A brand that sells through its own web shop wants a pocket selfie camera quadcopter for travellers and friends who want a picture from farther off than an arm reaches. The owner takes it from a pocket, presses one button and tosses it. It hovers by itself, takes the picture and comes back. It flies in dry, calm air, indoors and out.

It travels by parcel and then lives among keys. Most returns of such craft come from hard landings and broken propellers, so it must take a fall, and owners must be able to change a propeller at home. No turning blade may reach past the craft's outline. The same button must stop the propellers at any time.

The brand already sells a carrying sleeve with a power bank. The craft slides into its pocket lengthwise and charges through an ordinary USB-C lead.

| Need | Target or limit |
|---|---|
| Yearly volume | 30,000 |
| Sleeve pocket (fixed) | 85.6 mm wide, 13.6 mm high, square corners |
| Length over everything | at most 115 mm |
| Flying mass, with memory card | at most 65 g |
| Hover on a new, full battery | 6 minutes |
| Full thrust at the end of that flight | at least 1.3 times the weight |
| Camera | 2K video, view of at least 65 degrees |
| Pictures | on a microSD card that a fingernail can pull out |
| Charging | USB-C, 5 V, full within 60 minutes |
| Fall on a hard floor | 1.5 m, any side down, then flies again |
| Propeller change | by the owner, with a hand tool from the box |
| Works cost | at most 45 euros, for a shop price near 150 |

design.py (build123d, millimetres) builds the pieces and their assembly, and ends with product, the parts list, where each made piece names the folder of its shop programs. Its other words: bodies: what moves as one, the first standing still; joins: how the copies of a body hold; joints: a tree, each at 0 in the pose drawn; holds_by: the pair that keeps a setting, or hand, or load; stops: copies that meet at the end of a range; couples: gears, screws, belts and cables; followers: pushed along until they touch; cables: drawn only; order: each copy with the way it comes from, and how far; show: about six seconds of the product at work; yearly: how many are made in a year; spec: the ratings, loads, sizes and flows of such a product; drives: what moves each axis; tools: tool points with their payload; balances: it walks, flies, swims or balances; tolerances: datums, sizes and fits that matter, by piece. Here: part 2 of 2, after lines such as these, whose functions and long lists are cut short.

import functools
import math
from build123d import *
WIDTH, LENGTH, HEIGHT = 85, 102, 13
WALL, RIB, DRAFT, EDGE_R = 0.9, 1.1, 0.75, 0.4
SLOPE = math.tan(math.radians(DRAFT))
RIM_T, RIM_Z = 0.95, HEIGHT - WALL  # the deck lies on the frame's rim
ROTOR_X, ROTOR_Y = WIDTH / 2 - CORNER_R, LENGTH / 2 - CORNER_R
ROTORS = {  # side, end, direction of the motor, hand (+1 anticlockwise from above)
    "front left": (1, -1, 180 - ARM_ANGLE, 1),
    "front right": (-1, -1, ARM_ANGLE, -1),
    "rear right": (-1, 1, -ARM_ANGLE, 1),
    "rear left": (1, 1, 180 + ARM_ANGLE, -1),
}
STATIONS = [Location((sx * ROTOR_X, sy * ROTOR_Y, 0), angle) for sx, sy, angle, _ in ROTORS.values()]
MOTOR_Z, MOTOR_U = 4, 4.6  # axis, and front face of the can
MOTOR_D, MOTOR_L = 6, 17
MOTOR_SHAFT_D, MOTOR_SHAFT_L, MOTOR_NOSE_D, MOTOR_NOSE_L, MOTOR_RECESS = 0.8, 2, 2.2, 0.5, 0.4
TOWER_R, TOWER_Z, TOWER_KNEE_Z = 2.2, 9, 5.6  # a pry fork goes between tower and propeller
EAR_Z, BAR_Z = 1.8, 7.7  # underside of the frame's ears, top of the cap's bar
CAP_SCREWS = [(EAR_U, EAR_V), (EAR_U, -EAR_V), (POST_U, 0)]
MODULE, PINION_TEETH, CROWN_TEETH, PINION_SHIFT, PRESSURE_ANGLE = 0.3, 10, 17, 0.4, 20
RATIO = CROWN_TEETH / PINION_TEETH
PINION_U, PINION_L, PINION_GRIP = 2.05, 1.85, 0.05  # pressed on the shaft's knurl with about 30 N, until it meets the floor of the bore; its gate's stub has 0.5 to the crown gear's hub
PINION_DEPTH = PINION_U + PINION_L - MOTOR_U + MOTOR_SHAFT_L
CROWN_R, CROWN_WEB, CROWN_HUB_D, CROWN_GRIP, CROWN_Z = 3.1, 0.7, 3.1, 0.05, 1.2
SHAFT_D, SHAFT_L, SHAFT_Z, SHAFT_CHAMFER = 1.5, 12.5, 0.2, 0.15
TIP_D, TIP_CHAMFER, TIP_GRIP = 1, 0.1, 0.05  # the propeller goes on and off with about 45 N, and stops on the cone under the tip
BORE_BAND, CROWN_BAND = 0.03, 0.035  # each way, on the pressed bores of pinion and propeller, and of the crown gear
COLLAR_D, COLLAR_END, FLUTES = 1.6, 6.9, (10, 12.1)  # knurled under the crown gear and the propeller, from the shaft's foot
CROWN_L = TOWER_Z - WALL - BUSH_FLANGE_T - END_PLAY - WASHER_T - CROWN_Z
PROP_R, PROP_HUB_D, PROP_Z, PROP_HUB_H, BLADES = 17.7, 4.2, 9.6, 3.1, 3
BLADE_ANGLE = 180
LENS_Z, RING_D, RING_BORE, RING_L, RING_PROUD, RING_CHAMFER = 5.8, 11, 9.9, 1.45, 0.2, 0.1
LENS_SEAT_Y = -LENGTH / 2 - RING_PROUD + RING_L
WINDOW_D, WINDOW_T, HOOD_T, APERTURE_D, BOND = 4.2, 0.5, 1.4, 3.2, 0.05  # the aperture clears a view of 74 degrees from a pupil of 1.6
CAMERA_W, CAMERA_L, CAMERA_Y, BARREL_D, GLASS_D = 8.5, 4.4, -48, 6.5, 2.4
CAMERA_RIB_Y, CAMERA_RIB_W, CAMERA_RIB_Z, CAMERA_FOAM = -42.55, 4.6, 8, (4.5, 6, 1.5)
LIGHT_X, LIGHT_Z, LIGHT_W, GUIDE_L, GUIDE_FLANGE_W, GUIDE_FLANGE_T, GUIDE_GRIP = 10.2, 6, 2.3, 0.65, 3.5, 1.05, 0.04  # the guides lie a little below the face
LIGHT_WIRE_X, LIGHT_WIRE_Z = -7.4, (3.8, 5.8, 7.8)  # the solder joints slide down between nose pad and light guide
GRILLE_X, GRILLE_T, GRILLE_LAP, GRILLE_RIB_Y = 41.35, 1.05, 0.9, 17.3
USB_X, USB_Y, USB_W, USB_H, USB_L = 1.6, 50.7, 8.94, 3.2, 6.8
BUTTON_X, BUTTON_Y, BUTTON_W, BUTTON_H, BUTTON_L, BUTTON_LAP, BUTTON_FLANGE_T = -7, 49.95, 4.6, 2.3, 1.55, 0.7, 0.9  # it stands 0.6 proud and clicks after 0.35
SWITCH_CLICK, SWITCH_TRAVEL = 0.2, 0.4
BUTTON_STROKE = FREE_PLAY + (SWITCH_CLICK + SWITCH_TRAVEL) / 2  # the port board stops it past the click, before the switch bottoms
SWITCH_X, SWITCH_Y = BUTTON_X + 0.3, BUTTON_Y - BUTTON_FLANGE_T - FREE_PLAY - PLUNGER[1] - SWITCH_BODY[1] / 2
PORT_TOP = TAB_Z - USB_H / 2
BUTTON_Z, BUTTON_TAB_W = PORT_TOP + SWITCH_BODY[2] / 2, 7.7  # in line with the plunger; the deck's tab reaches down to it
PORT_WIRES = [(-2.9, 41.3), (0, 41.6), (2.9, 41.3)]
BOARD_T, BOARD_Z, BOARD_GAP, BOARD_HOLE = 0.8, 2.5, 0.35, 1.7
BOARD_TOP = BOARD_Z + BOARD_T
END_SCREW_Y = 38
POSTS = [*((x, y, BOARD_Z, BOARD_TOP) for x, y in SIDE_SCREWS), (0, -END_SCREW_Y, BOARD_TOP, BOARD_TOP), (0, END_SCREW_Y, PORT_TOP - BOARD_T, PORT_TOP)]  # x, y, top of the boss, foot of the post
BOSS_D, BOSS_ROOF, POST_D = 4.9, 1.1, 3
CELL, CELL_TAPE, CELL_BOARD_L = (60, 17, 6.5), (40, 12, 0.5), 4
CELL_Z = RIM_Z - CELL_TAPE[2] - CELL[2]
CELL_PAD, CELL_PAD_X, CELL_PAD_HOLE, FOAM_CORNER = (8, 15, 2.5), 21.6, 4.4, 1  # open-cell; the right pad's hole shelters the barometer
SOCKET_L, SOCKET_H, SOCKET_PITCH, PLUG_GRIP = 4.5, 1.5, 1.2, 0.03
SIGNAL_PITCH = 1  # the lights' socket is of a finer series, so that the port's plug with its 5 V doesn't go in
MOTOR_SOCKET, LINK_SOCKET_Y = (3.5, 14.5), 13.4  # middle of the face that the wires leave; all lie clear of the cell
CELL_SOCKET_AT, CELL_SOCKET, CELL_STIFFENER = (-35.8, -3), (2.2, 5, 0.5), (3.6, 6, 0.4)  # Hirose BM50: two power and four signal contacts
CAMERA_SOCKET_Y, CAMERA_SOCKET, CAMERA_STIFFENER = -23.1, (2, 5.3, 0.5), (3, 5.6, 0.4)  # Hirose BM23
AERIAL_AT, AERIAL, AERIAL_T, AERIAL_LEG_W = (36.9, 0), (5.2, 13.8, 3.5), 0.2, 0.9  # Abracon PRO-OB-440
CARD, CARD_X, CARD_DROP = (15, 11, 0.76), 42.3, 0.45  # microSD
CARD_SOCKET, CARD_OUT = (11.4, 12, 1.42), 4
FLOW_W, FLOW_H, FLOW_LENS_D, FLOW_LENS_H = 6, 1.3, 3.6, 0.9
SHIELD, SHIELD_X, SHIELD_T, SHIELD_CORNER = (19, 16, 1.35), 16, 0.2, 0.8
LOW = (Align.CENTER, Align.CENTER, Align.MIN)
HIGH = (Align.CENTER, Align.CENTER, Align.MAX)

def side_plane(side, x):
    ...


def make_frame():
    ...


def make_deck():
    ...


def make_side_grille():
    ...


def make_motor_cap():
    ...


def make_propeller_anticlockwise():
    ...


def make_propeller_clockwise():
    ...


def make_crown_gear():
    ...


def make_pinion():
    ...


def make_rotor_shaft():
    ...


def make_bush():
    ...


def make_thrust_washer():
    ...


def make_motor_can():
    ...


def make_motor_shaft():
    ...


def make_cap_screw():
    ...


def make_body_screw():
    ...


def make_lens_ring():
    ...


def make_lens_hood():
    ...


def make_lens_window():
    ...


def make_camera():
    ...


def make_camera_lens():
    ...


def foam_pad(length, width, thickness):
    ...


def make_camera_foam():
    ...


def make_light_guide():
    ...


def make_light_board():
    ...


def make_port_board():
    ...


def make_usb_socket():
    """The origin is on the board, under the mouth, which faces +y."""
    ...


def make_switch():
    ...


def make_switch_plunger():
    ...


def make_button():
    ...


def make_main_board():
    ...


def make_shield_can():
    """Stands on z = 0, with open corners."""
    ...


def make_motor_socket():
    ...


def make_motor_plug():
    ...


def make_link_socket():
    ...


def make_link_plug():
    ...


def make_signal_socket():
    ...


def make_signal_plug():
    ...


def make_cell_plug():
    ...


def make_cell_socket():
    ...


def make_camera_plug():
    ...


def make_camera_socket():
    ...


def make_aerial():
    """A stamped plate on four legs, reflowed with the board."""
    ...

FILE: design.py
def make_card():
    """The origin is at the grip end, on the contact side."""
    length, width, thick = CARD
    with BuildPart() as card:
        with BuildSketch():
            Polygon((0, -width / 2), (0, width / 2), (-length + 6.4, width / 2), (-length + 5.1, width / 2 - 1.3), (-length, width / 2 - 1.3), (-length, -width / 2), align=None)
        extrude(amount=-thick)
        Box(2, width, 1, align=(Align.MAX, Align.CENTER, Align.MAX))  # ridge for the fingernail
    return card.part


def make_card_socket():
    """Hangs under z = 0, its mouth at x = 0."""
    with BuildPart() as socket:
        Box(*CARD_SOCKET, align=(Align.MAX, Align.CENTER, Align.MAX))
        with Locations((0, 0, -CARD_DROP)):
            Box(CARD[0] - CARD_OUT, CARD[1] - PLUG_GRIP, CARD[2], align=(Align.MAX, Align.CENTER, Align.MAX), mode=Mode.SUBTRACT)
    return socket.part


def make_flow_sensor():
    with BuildPart() as sensor:
        Box(FLOW_W, FLOW_W, FLOW_H, align=HIGH)
        Cylinder(FLOW_LENS_D / 2, FLOW_H + FLOW_LENS_H, align=HIGH)
        with Locations((0, 0, -FLOW_H - FLOW_LENS_H)):
            Cone(1.1, 0.5, 0.5, align=LOW, mode=Mode.SUBTRACT)
    return sensor.part


def make_cell():
    with BuildPart() as cell:
        with Locations((CELL_BOARD_L / 2, 0, 0)):
            Box(CELL[0] - CELL_BOARD_L, *CELL[1:], align=LOW)
        fillet(cell.edges().filter_by(Axis.X), 1.2)
    return cell.part


def make_cell_protection():
    with BuildPart() as end:
        with Locations(((CELL_BOARD_L - CELL[0]) / 2, 0, 0.5)):
            Box(CELL_BOARD_L, CELL[1], CELL[2] - 1, align=LOW)
        fillet(end.edges().filter_by(Axis.X), 1)
    return end.part


def make_cell_pad():
    with BuildPart() as pad:
        with BuildSketch():
            RectangleRounded(*CELL_PAD[:2], FOAM_CORNER)
            Circle(CELL_PAD_HOLE / 2, mode=Mode.SUBTRACT)
        extrude(amount=CELL_PAD[2])
    return pad.part


def make_cell_tape():
    return foam_pad(*CELL_TAPE)


# ---------------------------------------------------------------- places
def on_nose(y, x=0, z=LENS_Z):
    return Location((x, y, z), (90, 0, 0))


def on_motor(station, u):
    return station * Location((u, 0, MOTOR_Z), (0, -90, 0))


def on_board(x, y, angle=0):
    return Location((x, y, BOARD_TOP), angle)


UPSIDE_DOWN = Rot(180, 0, 0)
GUIDE_Y = -LENGTH / 2 + RIM_T + (RIM_Z - LIGHT_Z + GUIDE_FLANGE_W / 2) * SLOPE
PROPELLER_AT = [(hand, Location((sx * ROTOR_X, sy * ROTOR_Y, PROP_Z), BLADE_ANGLE)) for sx, sy, _, hand in ROTORS.values()]
MOTOR_SOCKETS = [on_board(sx * MOTOR_SOCKET[0], sy * MOTOR_SOCKET[1], 90 - 90 * sy) for sx, sy, *_ in ROTORS.values()]
SIGNAL_SOCKET_AT, LINK_SOCKET_AT = on_board(0, -LINK_SOCKET_Y), on_board(0, LINK_SOCKET_Y, 180)

if __name__ == "__main__":
    cap, can, motor_shaft, pinion, crown, shaft = make_motor_cap(), make_motor_can(), make_motor_shaft(), make_pinion(), make_crown_gear(), make_rotor_shaft()
    bush, washer, cap_screw, body_screw = make_bush(), make_thrust_washer(), make_cap_screw(), make_body_screw()
    anticlockwise, clockwise, grille, guide, cell_pad = make_propeller_anticlockwise(), make_propeller_clockwise(), make_side_grille(), make_light_guide(), make_cell_pad()
    motor_socket, motor_plug = make_motor_socket(), make_motor_plug()
    assembly = Compound(children=[
        Location() * make_frame(),  # Frame-1
        Location() * make_deck(),  # Deck-1
        *[side_plane(side, GRILLE_X).location * grille for side in (1, -1)],  # Side grille
        *[Pos(x, y, top - BOSS_ROOF) * UPSIDE_DOWN * body_screw for x, y, top, _ in POSTS],  # Body screw
        *[at * cap for at in STATIONS],  # Motor cap
        *[at * Pos(u, v, EAR_Z) * UPSIDE_DOWN * cap_screw for at in STATIONS for u, v in CAP_SCREWS],  # Cap screw
        *[on_motor(at, MOTOR_U) * can for at in STATIONS],  # Motor can
        *[on_motor(at, MOTOR_U) * motor_shaft for at in STATIONS],  # Motor shaft
        *[on_motor(at, PINION_U + PINION_L) * Rot(0, 0, 180 / PINION_TEETH) * pinion for at in STATIONS],  # Pinion
        *[at * Pos(0, 0, CROWN_Z) * crown for at in STATIONS],  # Crown gear
        *[at * Pos(0, 0, SHAFT_Z) * shaft for at in STATIONS],  # Rotor shaft
        *[at * Pos(0, 0, CROWN_Z + CROWN_L) * washer for at in STATIONS],  # Thrust washer
        *[at * Pos(0, 0, WALL) * bush for at in STATIONS],  # Bush
        *[at * Pos(0, 0, TOWER_Z - WALL) * UPSIDE_DOWN * bush for at in STATIONS],  # Bush
        *[at * anticlockwise for hand, at in PROPELLER_AT if hand > 0],  # Propeller anticlockwise
        *[at * clockwise for hand, at in PROPELLER_AT if hand < 0],  # Propeller clockwise
        on_nose(LENS_SEAT_Y) * make_lens_ring(),  # Lens ring-1
        on_nose(LENS_SEAT_Y - BOND) * make_lens_hood(),  # Lens hood-1
        on_nose(LENS_SEAT_Y - BOND - HOOD_T + WINDOW_T) * make_lens_window(),  # Lens window-1
        on_nose(CAMERA_Y) * make_camera(),  # Camera-1
        on_nose(LENS_SEAT_Y) * make_camera_lens(),  # Camera lens-1
        on_nose(CAMERA_Y + CAMERA_L + CAMERA_FOAM[2]) * make_camera_foam(),  # Camera foam-1
        *[on_nose(GUIDE_Y, side * LIGHT_X, LIGHT_Z) * guide for side in (1, -1)],  # Light guide
        on_nose(CAMERA_Y, z=0) * make_light_board(),  # Light board-1
        Pos(0, 0, PORT_TOP - BOARD_T) * make_port_board(),  # Port board-1
        Pos(USB_X, USB_Y, PORT_TOP) * make_usb_socket(),  # USB socket-1
        Pos(SWITCH_X, SWITCH_Y, PORT_TOP) * make_switch(),  # Switch-1
        Pos(SWITCH_X, SWITCH_Y, PORT_TOP) * make_switch_plunger(),  # Switch plunger-1
        Location((BUTTON_X, BUTTON_Y, BUTTON_Z), (-90, 0, 0)) * make_button(),  # Button-1
        Pos(0, 0, BOARD_Z) * make_main_board(),  # Main board-1
        Pos(SHIELD_X, 0, BOARD_Z) * UPSIDE_DOWN * make_shield_can(),  # Shield can-1
        Pos(0, 0, BOARD_Z) * make_flow_sensor(),  # Flow sensor-1
        Pos(CARD_X - CARD_OUT, 0, BOARD_Z) * make_card_socket(),  # Card socket-1
        Pos(CARD_X, 0, BOARD_Z - CARD_DROP) * make_card(),  # Card-1
        *[at * motor_socket for at in MOTOR_SOCKETS],  # Motor socket
        *[at * motor_plug for at in MOTOR_SOCKETS],  # Motor plug
        LINK_SOCKET_AT * make_link_socket(),  # Link socket-1
        LINK_SOCKET_AT * make_link_plug(),  # Link plug-1
        SIGNAL_SOCKET_AT * make_signal_socket(),  # Signal socket-1
        SIGNAL_SOCKET_AT * make_signal_plug(),  # Signal plug-1
        on_board(0, CAMERA_SOCKET_Y) * make_camera_socket(),  # Camera socket-1
        on_board(0, CAMERA_SOCKET_Y) * make_camera_plug(),  # Camera plug-1
        on_board(*AERIAL_AT) * make_aerial(),  # Aerial-1
        on_board(*CELL_SOCKET_AT) * make_cell_socket(),  # Cell socket-1
        on_board(*CELL_SOCKET_AT) * make_cell_plug(),  # Cell plug-1
        *[on_board(side * CELL_PAD_X, 0) * cell_pad for side in (1, -1)],  # Cell pad
        Pos(0, 0, CELL_Z) * make_cell(),  # Cell-1
        Pos(0, 0, CELL_Z) * make_cell_protection(),  # Cell protection-1
        Pos(0, 0, CELL_Z + CELL[2]) * make_cell_tape(),  # Cell tape-1
    ])


# ---------------------------------------------------------------- wiring
def wire(d, finish, *way):
    return {"d": d, "finish": finish, "through": [["frame", [round(c, 2) for c in at], [round(c, 3) for c in Vector(*heading).normalized()]] for at, heading in way]}


def motor_leads(station, sx, sy, hand):
    """From the brush cap, in a U over the board, into the plug: red or white is plus, on pin 1. Motors with red and blue leads turn clockwise at the shaft, the others anticlockwise."""
    along, z = station.x_axis.direction, BOARD_TOP + 0.9
    ends = sorted(((station * Pos(MOTOR_U + MOTOR_L - MOTOR_RECESS, v, MOTOR_Z)).position for v in (0.8, -0.8)), key=lambda at: abs(at.X))
    for start, shift, run, finish in zip(ends, (1, -1), (2.2, 2.9), ("red pvc", "blue pvc") if hand > 0 else ("black pvc", "white pvc")):
        turn, x = start + along * run, MOTOR_SOCKET[0] + shift * SOCKET_PITCH / 2
        radius = (abs(turn.X) - x) / (1 + abs(along.Y))
        y = abs(turn.Y) + radius * abs(along.X)
        yield wire(0.6, finish, (start, along), (turn, along), ((sx * (x + radius), sy * (y - radius), z), (-sx, 0, 0)), ((sx * x, sy * MOTOR_SOCKET[1], z), (0, sy, 0)))


def light_wire(k, finish):
    x, z = (k - 1) * SIGNAL_PITCH, LIGHT_WIRE_Z[k]
    return wire(0.5, finish, ((LIGHT_WIRE_X, CAMERA_Y, z), (0, 1, 0)), ((-5.5, -43.6, z), (0.5, 1, 0)), ((-2.8, -END_SCREW_Y, z + 0.4), (0.4, 1, 0)), ((-1, -ROTOR_Y, z + 1), (0.1, 1, 0)),
                ((x, -21, 5.6), (0, 1, -0.2)), ((x, -LINK_SOCKET_Y, BOARD_TOP + 0.9), (0, 1, 0)))


def port_wire(k, finish):
    (x, y), lane = PORT_WIRES[k], (k - 1) * SOCKET_PITCH
    if x:
        rise = [((x, y - 2.2, PORT_TOP + 2.2), (0, -1, 0)), ((x * 0.85, END_SCREW_Y - 1.5, PORT_TOP + 2.2), (-x / 10, -1, 0))]
    else:
        rise = [((1.6, y - 0.8, PORT_TOP + 3.6), (0.6, -0.6, 0.5)), ((2.6, END_SCREW_Y - 0.6, PORT_TOP + 4), (-0.2, -1, -0.1))]
    return wire(0.6, finish, ((x, y, PORT_TOP), (0, 0, 1)), *rise, ((lane, ROTOR_Y, 7 if x else 8), (0, -1, -0.05)),
                ((lane, 21, 5.6), (0, -1, -0.2)), ((lane, LINK_SOCKET_Y, BOARD_TOP + 0.9), (0, -1, 0)))


def cell_lead(side):
    """One conductor of the cell's flexible lead: plus, thermistor or minus."""
    x, y = CELL_SOCKET_AT[0] + CELL_STIFFENER[0] / 2, CELL_SOCKET_AT[1] + side * CELL_SOCKET[1] / 3
    return wire(0.2, "amber plastic", ((-CELL[0] / 2, y, CELL_Z + 0.8), (-1, 0, 0)), ((x, y, BOARD_TOP + CELL_SOCKET[2] + 0.2), (-1, 0, 0)))


NUMBERS = range(1, len(ROTORS) + 1)
PROPELLERS = [f"Propeller {'anticlockwise' if hand > 0 else 'clockwise'}-{k // 2 + 1}" for k, (*_, hand) in enumerate(ROTORS.values())]
BLUE, BLACK = "#2f86b5 plastic", "black plastic"
MOTOR = "coreless motor 6 x 17, knurled shaft 0.8, 3.7 V, 92000 rpm, 0.34 ohm, 2 A, 2.5 A peak"
CAMERA = "camera module 8.5 x 8.5, 2K, 74 degrees, 2.8 V, with flexible circuit"
POUCH = "lithium polymer pouch cell 651760, 3.7 V, 550 mAh, 30 C, charge 2 C, 55 milliohm with protection board, 10k thermistor on the pouch, flexible lead"
TACT = "side-push tactile switch 3 x 2.5 x 1.2 with boss, 12 V 50 mA, 3 N, clicks at 0.2 of 0.4 mm"
UP, DOWN, FORE, AFT = [0, 0, 1], [0, 0, -1], [0, -1, 0], [0, 1, 0]


def each(name, numbers=NUMBERS):
    return [f"{name}-{n}" for n in numbers]


def put(copies, way=None, travel=15):
    return {"put": [copies] if isinstance(copies, str) else copies, **({"from": way, "travel": travel} if way else {})}


def drive_steps(n, station):
    toward_hub = [-c for c in station.x_axis.direction]
    return [
        {"group": f"spindle {n}", "steps": [put(f"Rotor shaft-{n}"), put(f"Crown gear-{n}", UP), put(f"Thrust washer-{n}", UP)]},
        put(f"@spindle {n}", UP),
        {"group": f"motor {n}", "steps": [put([f"Motor can-{n}", f"Motor shaft-{n}"]), put(f"Pinion-{n}", toward_hub, 5)]},
        put(f"@motor {n}", UP),
        {"group": f"cap {n}", "steps": [put(f"Motor cap-{n}"), put(f"Bush-{n + 4}", DOWN, 8)]},
        put(f"@cap {n}", UP),
    ]


product = {
    "name": "Pocket selfie camera quadcopter",
    "yearly": 30000,
    "pieces": {
        "Frame": {"folder": "frame", "material": "PC-ABS", "finish": BLUE},
        "Deck": {"folder": "deck", "material": "PC-ABS", "finish": BLUE},
        "Motor cap": {"folder": "motor_cap", "material": "PC-ABS", "finish": BLUE},
        "Side grille": {"folder": "side_grille", "material": "ABS", "finish": BLACK},
        "Propeller anticlockwise": {"folder": "propeller_anticlockwise", "material": "PA6", "finish": BLACK},
        "Propeller clockwise": {"folder": "propeller_clockwise", "material": "PA6", "finish": BLACK},
        "Crown gear": {"folder": "crown_gear", "material": "acetal (POM)", "finish": "white plastic"},
        "Pinion": {"folder": "pinion", "material": "PA6", "finish": BLACK},
        "Rotor shaft": {"folder": "rotor_shaft", "material": "stainless steel 420", "finish": "stainless steel"},
        "Lens ring": {"folder": "lens_ring", "material": "aluminium 6061-T6", "finish": "gold"},
        "Lens hood": {"folder": "lens_hood", "material": "ABS", "finish": BLACK},
        "Lens window": {"folder": "lens_window", "material": "acrylic", "finish": "clear"},
        "Light guide": {"folder": "light_guide", "material": "PC", "finish": "#101c30 translucent plastic"},
        "Button": {"folder": "button", "material": "ABS", "finish": BLUE},
        "Main board": {"folder": "main_board", "material": "FR4", "finish": "green"},
        "Port board": {"folder": "port_board", "material": "FR4", "finish": "green"},
        "Light board": {"folder": "light_board", "material": "FR4", "finish": "black"},
        "Shield can": {"folder": "shield_can", "material": "nickel silver", "finish": "nickel"},
        "Camera foam": {"folder": "camera_foam", "material": "foam", "finish": "black foam"},
        "Cell pad": {"folder": "cell_pad", "material": "foam", "finish": "black foam"},
        "Cell tape": {"folder": "cell_tape", "material": "foam", "finish": "grey foam"},
        "Cap screw": {"bought": "TAPPING 1.2x5"},
        "Body screw": {"bought": "TAPPING 1.4x6"},
        "Motor can": {"bought": MOTOR, "material": "steel, nickel plated", "finish": "nickel", "grams": 2.2},
        "Motor shaft": {"bought": MOTOR, "material": "stainless steel", "finish": "steel", "grams": 0.07},
        "Bush": {"bought": "flanged sintered bush 1.5 x 2.5 x 1, flange 3 x 0.2, with plastic-safe PFPE oil", "material": "sintered bronze", "finish": "bronze", "grams": 0.025},
        "Thrust washer": {"bought": "ptfe shim washer 1.48 x 2.8 x 0.3, in grades of 0.05", "material": "PTFE", "finish": "white plastic", "grams": 0.003},
        "Camera": {"bought": CAMERA, "material": "plastic", "finish": BLACK, "grams": 0.5},
        "Camera lens": {"bought": CAMERA, "material": "glass", "finish": "glass", "grams": 0.01},
        "Flow sensor": {"bought": "optical flow sensor 6 x 6 with lens, SPI, 3 V", "material": "plastic", "finish": BLACK, "grams": 0.1},
        "Cell": {"bought": POUCH, "material": "foil pouch, lithium polymer", "finish": "silver foil", "grams": 12.5},
        "Cell protection": {"bought": POUCH, "material": "circuit board under polyimide tape", "finish": "yellow tape", "grams": 0.6},
        "USB socket": {"bought": "USB-C receptacle, 6 pins, 5 V 3 A", "material": "stainless steel", "finish": "nickel", "grams": 0.5},
        "Switch": {"bought": TACT, "material": "plastic", "finish": "nickel", "grams": 0.02},
        "Switch plunger": {"bought": TACT, "material": "plastic", "finish": BLACK, "grams": 0.002},
        "Card socket": {"bought": "microSD socket, push-pull, 1.42 high", "material": "stainless steel", "finish": "nickel", "grams": 0.3},
        "Card": {"bought": "microSD card 16 GB", "material": "plastic", "finish": BLACK, "grams": 0.25},
        "Motor socket": {"bought": "wire-to-board socket, 2 poles, 1.2 mm pitch, 2.5 A", "material": "plastic", "finish": BLACK, "grams": 0.03},
        "Motor plug": {"bought": "keyed crimp plug, 2 poles, 1.2 mm pitch, 2.5 A", "material": "plastic", "finish": "white plastic", "grams": 0.03},
        "Link socket": {"bought": "wire-to-board socket, 3 poles, 1.2 mm pitch, 2.5 A", "material": "plastic", "finish": BLACK, "grams": 0.04},
        "Link plug": {"bought": "keyed crimp plug, 3 poles, 1.2 mm pitch, 2.5 A", "material": "plastic", "finish": "white plastic", "grams": 0.04},
        "Signal socket": {"bought": "wire-to-board socket, 3 poles, 1 mm pitch, 1 A", "material": "plastic", "finish": BLACK, "grams": 0.03},
        "Signal plug": {"bought": "keyed crimp plug, 3 poles, 1 mm pitch, 1 A", "material": "plastic", "finish": "white plastic", "grams": 0.03},
        "Cell socket": {"bought": "board-to-board battery socket, 2 power and 4 signal contacts, 15 A", "material": "plastic", "finish": BLACK, "grams": 0.02},
        "Cell plug": {"bought": "board-to-board battery plug, 2 power and 4 signal contacts, 15 A", "material": "plastic", "finish": "amber plastic", "grams": 0.05},
        "Camera socket": {"bought": "board-to-board socket, 16 poles, 0.35 mm pitch", "material": "plastic", "finish": BLACK, "grams": 0.01},
        "Camera plug": {"bought": "board-to-board plug, 16 poles, 0.35 mm pitch", "material": "plastic", "finish": "amber plastic", "grams": 0.02},
        "Aerial": {"bought": "stamped surface-mount antenna, 2.4 GHz, 13.8 x 5.2 x 3.5", "material": "brass", "finish": "tin", "grams": 0.15},
    },
    "bodies": {
        "frame": ["Frame-1"],
        **{f"{name} rotor": [PROPELLERS[n - 1], f"Rotor shaft-{n}", f"Crown gear-{n}", f"Thrust washer-{n}"] for n, name in zip(NUMBERS, ROTORS)},
        **{f"{name} armature": [f"Motor shaft-{n}", f"Pinion-{n}"] for n, name in zip(NUMBERS, ROTORS)},
        "plunger": ["Switch plunger-1"],
        "button": ["Button-1"],
    },
    # glue on the foams is their own adhesive; the cell's pads have it on both faces
    "joins": [
        *[join for n in NUMBERS for join in (
            [PROPELLERS[n - 1], f"Rotor shaft-{n}", "press"], [f"Crown gear-{n}", f"Rotor shaft-{n}", "press"], [f"Pinion-{n}", f"Motor shaft-{n}", "press"],
            [f"Bush-{n}", "Frame-1", "press"], [f"Bush-{n + 4}", f"Motor cap-{n}", "press"],
            [f"Thrust washer-{n}", f"Rotor shaft-{n}", "press"], [f"Motor plug-{n}", f"Motor socket-{n}", "press"])],
        ["Lens ring-1", "Frame-1", "glue"], ["Lens hood-1", "Frame-1", "glue"], ["Lens window-1", "Lens hood-1", "glue"], ["Camera foam-1", "Camera-1", "glue"],
        *[[guide_copy, "Frame-1", "press"] for guide_copy in each("Light guide", (1, 2))],
        ["USB socket-1", "Port board-1", "solder"], ["Switch-1", "Port board-1", "solder"],
        *[[part, "Main board-1", "solder"] for part in (*each("Motor socket"), "Link socket-1", "Signal socket-1", "Cell socket-1", "Camera socket-1", "Aerial-1", "Card socket-1", "Flow sensor-1", "Shield can-1")],
        *[[f"{name} plug-1", f"{name} socket-1", "press"] for name in ("Link", "Signal", "Cell", "Camera")],
        ["Card-1", "Card socket-1", "press"],
        *[[pad, other, "glue"] for pad in each("Cell pad", (1, 2)) for other in ("Main board-1", "Cell-1")], ["Cell tape-1", "Cell-1", "glue"],
    ],
    "joints": [
        *[{"name": f"{name} rotor", "type": "hinge", "on": "frame", "moves": f"{name} rotor", "at": [at.position.X, at.position.Y, MOTOR_Z], "axis": UP} for name, at in zip(ROTORS, STATIONS)],
        *[{"name": f"{name} motor", "type": "hinge", "on": "frame", "moves": f"{name} armature", "at": list(on_motor(at, MOTOR_U).position), "axis": list(at.x_axis.direction)} for name, at in zip(ROTORS, STATIONS)],
        # the button slides in the wall, takes up its free play, then drives the plunger; the switch's dome returns both
        {"name": "switch", "type": "slide", "on": "frame", "moves": "plunger", "at": [SWITCH_X, SWITCH_Y, BUTTON_Z], "axis": FORE, "range": [0, SWITCH_TRAVEL], "holds_by": ["Switch plunger-1", "Switch-1"]},
        {"name": "button", "type": "slide", "on": "frame", "moves": "button", "at": [BUTTON_X, BUTTON_Y, BUTTON_Z], "axis": FORE, "range": [0, BUTTON_STROKE], "holds_by": "hand"},
    ],
    "stops": [{"joint": "button", "at": 0, "between": ["Button-1", "Frame-1"]}, {"joint": "button", "at": BUTTON_STROKE, "between": ["Button-1", "Port board-1"]}],
    "followers": [{"joint": "switch", "between": ["Switch plunger-1", "Button-1"], "toward": -1}],
    "couples": [{"follows": f"{name} motor", "drive": f"{name} rotor", "ratio": RATIO, "between": [f"Pinion-{n}", f"Crown gear-{n}"]} for n, name in zip(NUMBERS, ROTORS)],
    # Motor: 0.38 mN m an ampere, 0.17 A without load, through 17 : 10 at 90 %. Cell, plug and main switch have 0.065 ohm, and each motor's transistor, shunt and leads 0.07.
    # Hover at 57 g: 28,100 rpm, 0.76 mN m, 1.5 A at 2.5 V; the cell gives 4.8 A, so six minutes take 87 % of it.
    # Full throttle, with the sag: 34,700 rpm and 87 g in all at half charge (3.85 V), 33,700 rpm and 82 g at the end of the flight (3.7 V). The current limit of 2.4 A sets the peak.
    "drives": [{"joint": f"{name} rotor", "by": [f"Motor can-{n}", f"Motor shaft-{n}"], "rated": 0.001, "peak": 0.0013, "speed": 33700 * 6, "brake": False} for n, name in zip(NUMBERS, ROTORS)],
    "tools": [{"on": "Camera-1", "at": [0, LENS_SEAT_Y, LENS_Z], "payload_kg": 0}],
    "balances": True,
    # Rails: VBAT 3.7 V from the cell's protection board, 4.8 A hovering and 10.3 A at most, by its flexible lead and a 15 A plug, which also brings the pouch's thermistor to the charger;
    #   VBUS 5 V 1 A from the USB socket, by the port wires, to the switching charger (1 A, 0.4 W of heat); behind the two main switches, VMOT for the motors and VSYS for the bucks:
    #   3.0 V 0.5 A (at full duty it still gives 2.9 V in the deepest sag) and 1.1 V 0.5 A (video core); switched on with the video: 2.8 V and 1.8 V, 0.1 A each (camera, memory).
    # Motors: each on its own 5 A transistor with flyback diode, gate pull-down and shunt, by two leads and a keyed 2.5 A plug with VMOT on pin 1; no brakes, no encoders.
    #   A comparator ends each pulse at 2.4 A; a motor that stays there for 0.2 s at under half duty is blocked, and the controller stops all four.
    # Sensors: inertial sensor, barometer and rangefinder (I2C) and flow sensor (SPI) sit on the main board; the camera's flexible circuit goes to the video processor.
    # Button: by the third port wire to the push-button chip, which passes clicks to the controller; held for 2 s, it opens both main switches and cuts the drives, whatever the controller does.
    # Lights: three wires from the charger's and the controller's open drains, by a finer plug than the port's. Antenna: soldered to the main board beside the radio.
    "cables": [
        *[lead for at, (sx, sy, _, hand) in zip(STATIONS, ROTORS.values()) for lead in motor_leads(at, sx, sy, hand)],
        *[light_wire(k, finish) for k, finish in enumerate(("orange pvc", "blue pvc", "red pvc"))],
        *[port_wire(k, finish) for k, finish in enumerate(("black pvc", "yellow pvc", "red pvc"))],
        *[cell_lead(side) for side in (1, 0, -1)],
        wire(0.15, "amber plastic", ((3.3, CAMERA_Y + CAMERA_L, LENS_Z), AFT), ((2.9, -END_SCREW_Y, LENS_Z), (-0.25, 1, 0)), ((1, -ROTOR_Y, 5), (-0.2, 1, -0.2)),
             ((0, CAMERA_SOCKET_Y - CAMERA_SOCKET[1] / 2 - 0.15, BOARD_TOP + 0.7), AFT)),
    ],

    "order": [
        put("Frame-1"),
        put(each("Bush"), UP),
        {"group": "electronics", "steps": [
            put("Main board-1"),
            put(["Shield can-1", "Flow sensor-1", "Card socket-1"], DOWN, 5),
            put([*each("Motor socket"), "Link socket-1", "Signal socket-1", "Cell socket-1", "Camera socket-1", "Aerial-1"], UP, 6)]},
        put("@electronics", UP),  # before all that has leads, so that they come to lie on top of it
        *[step for n, at in zip(NUMBERS, STATIONS) for step in drive_steps(n, at)],
        {"put": each("Light guide", (1, 2)), "path": [[0, 1, 0], [0, 0, 12]]},
        put("Lens ring-1", FORE, 5), put("Lens hood-1", FORE, 5), put("Lens window-1", FORE, 5),
        {"put": ["Camera-1", "Camera lens-1"], "path": [[0, 1, 0], [0, 0, 14]]},
        put("Camera foam-1", UP), put("Light board-1", UP),
        {"group": "port", "steps": [put("Port board-1"), put("USB socket-1", UP, 5), put(["Switch-1", "Switch plunger-1"], UP, 5)]},
        put("@port", UP), put("Button-1", UP),
        put(each("Side grille", (1, 2)), UP),
        put([*each("Motor plug"), "Link plug-1", "Signal plug-1", "Camera plug-1"], UP),
        put(each("Cell pad", (1, 2)), UP),
        put(["Cell-1", "Cell protection-1"], UP),
        put("Cell plug-1", UP), put("Cell tape-1", UP),
        put("Deck-1", UP),
        put(each("Body screw", range(1, 7)), DOWN, 12), put(each("Cap screw", range(1, 13)), DOWN, 8),  # the craft is turned over once for all screws
        put(PROPELLERS, UP, 6),
        put("Card-1", [1, 0, 0], 18),
    ],
    "show": [
        {"move": {"button": BUTTON_STROKE}, "seconds": 0.4},
        {"move": {"button": 0}, "light": True, "seconds": 0.4},
        {"move": {f"{name} rotor": 360 * hand for name, (*_, hand) in ROTORS.items()}, "seconds": 1.2},
        {"move": {f"{name} rotor": 3600 * hand for name, (*_, hand) in ROTORS.items()}, "seconds": 4, "steady": True},
    ],
    "tolerances": {name: {"features": [{"at": [0, 0, z], "d": bore, "size": [-band, band]}]} for name, z, bore, band in (
        ("Pinion", PINION_DEPTH / 2, MOTOR_SHAFT_D - PINION_GRIP, BORE_BAND),
        ("Crown gear", CROWN_L / 2, COLLAR_D - CROWN_GRIP, CROWN_BAND),
        ("Propeller anticlockwise", PROP_HUB_H / 2, TIP_D - TIP_GRIP, BORE_BAND),
        ("Propeller clockwise", PROP_HUB_H / 2, TIP_D - TIP_GRIP, BORE_BAND))},
    "spec": {"size": [WIDTH, LENGTH, HEIGHT], "grams": 52, "volts": 3.7, "watts": 20, "run_hours": 0.1},
}
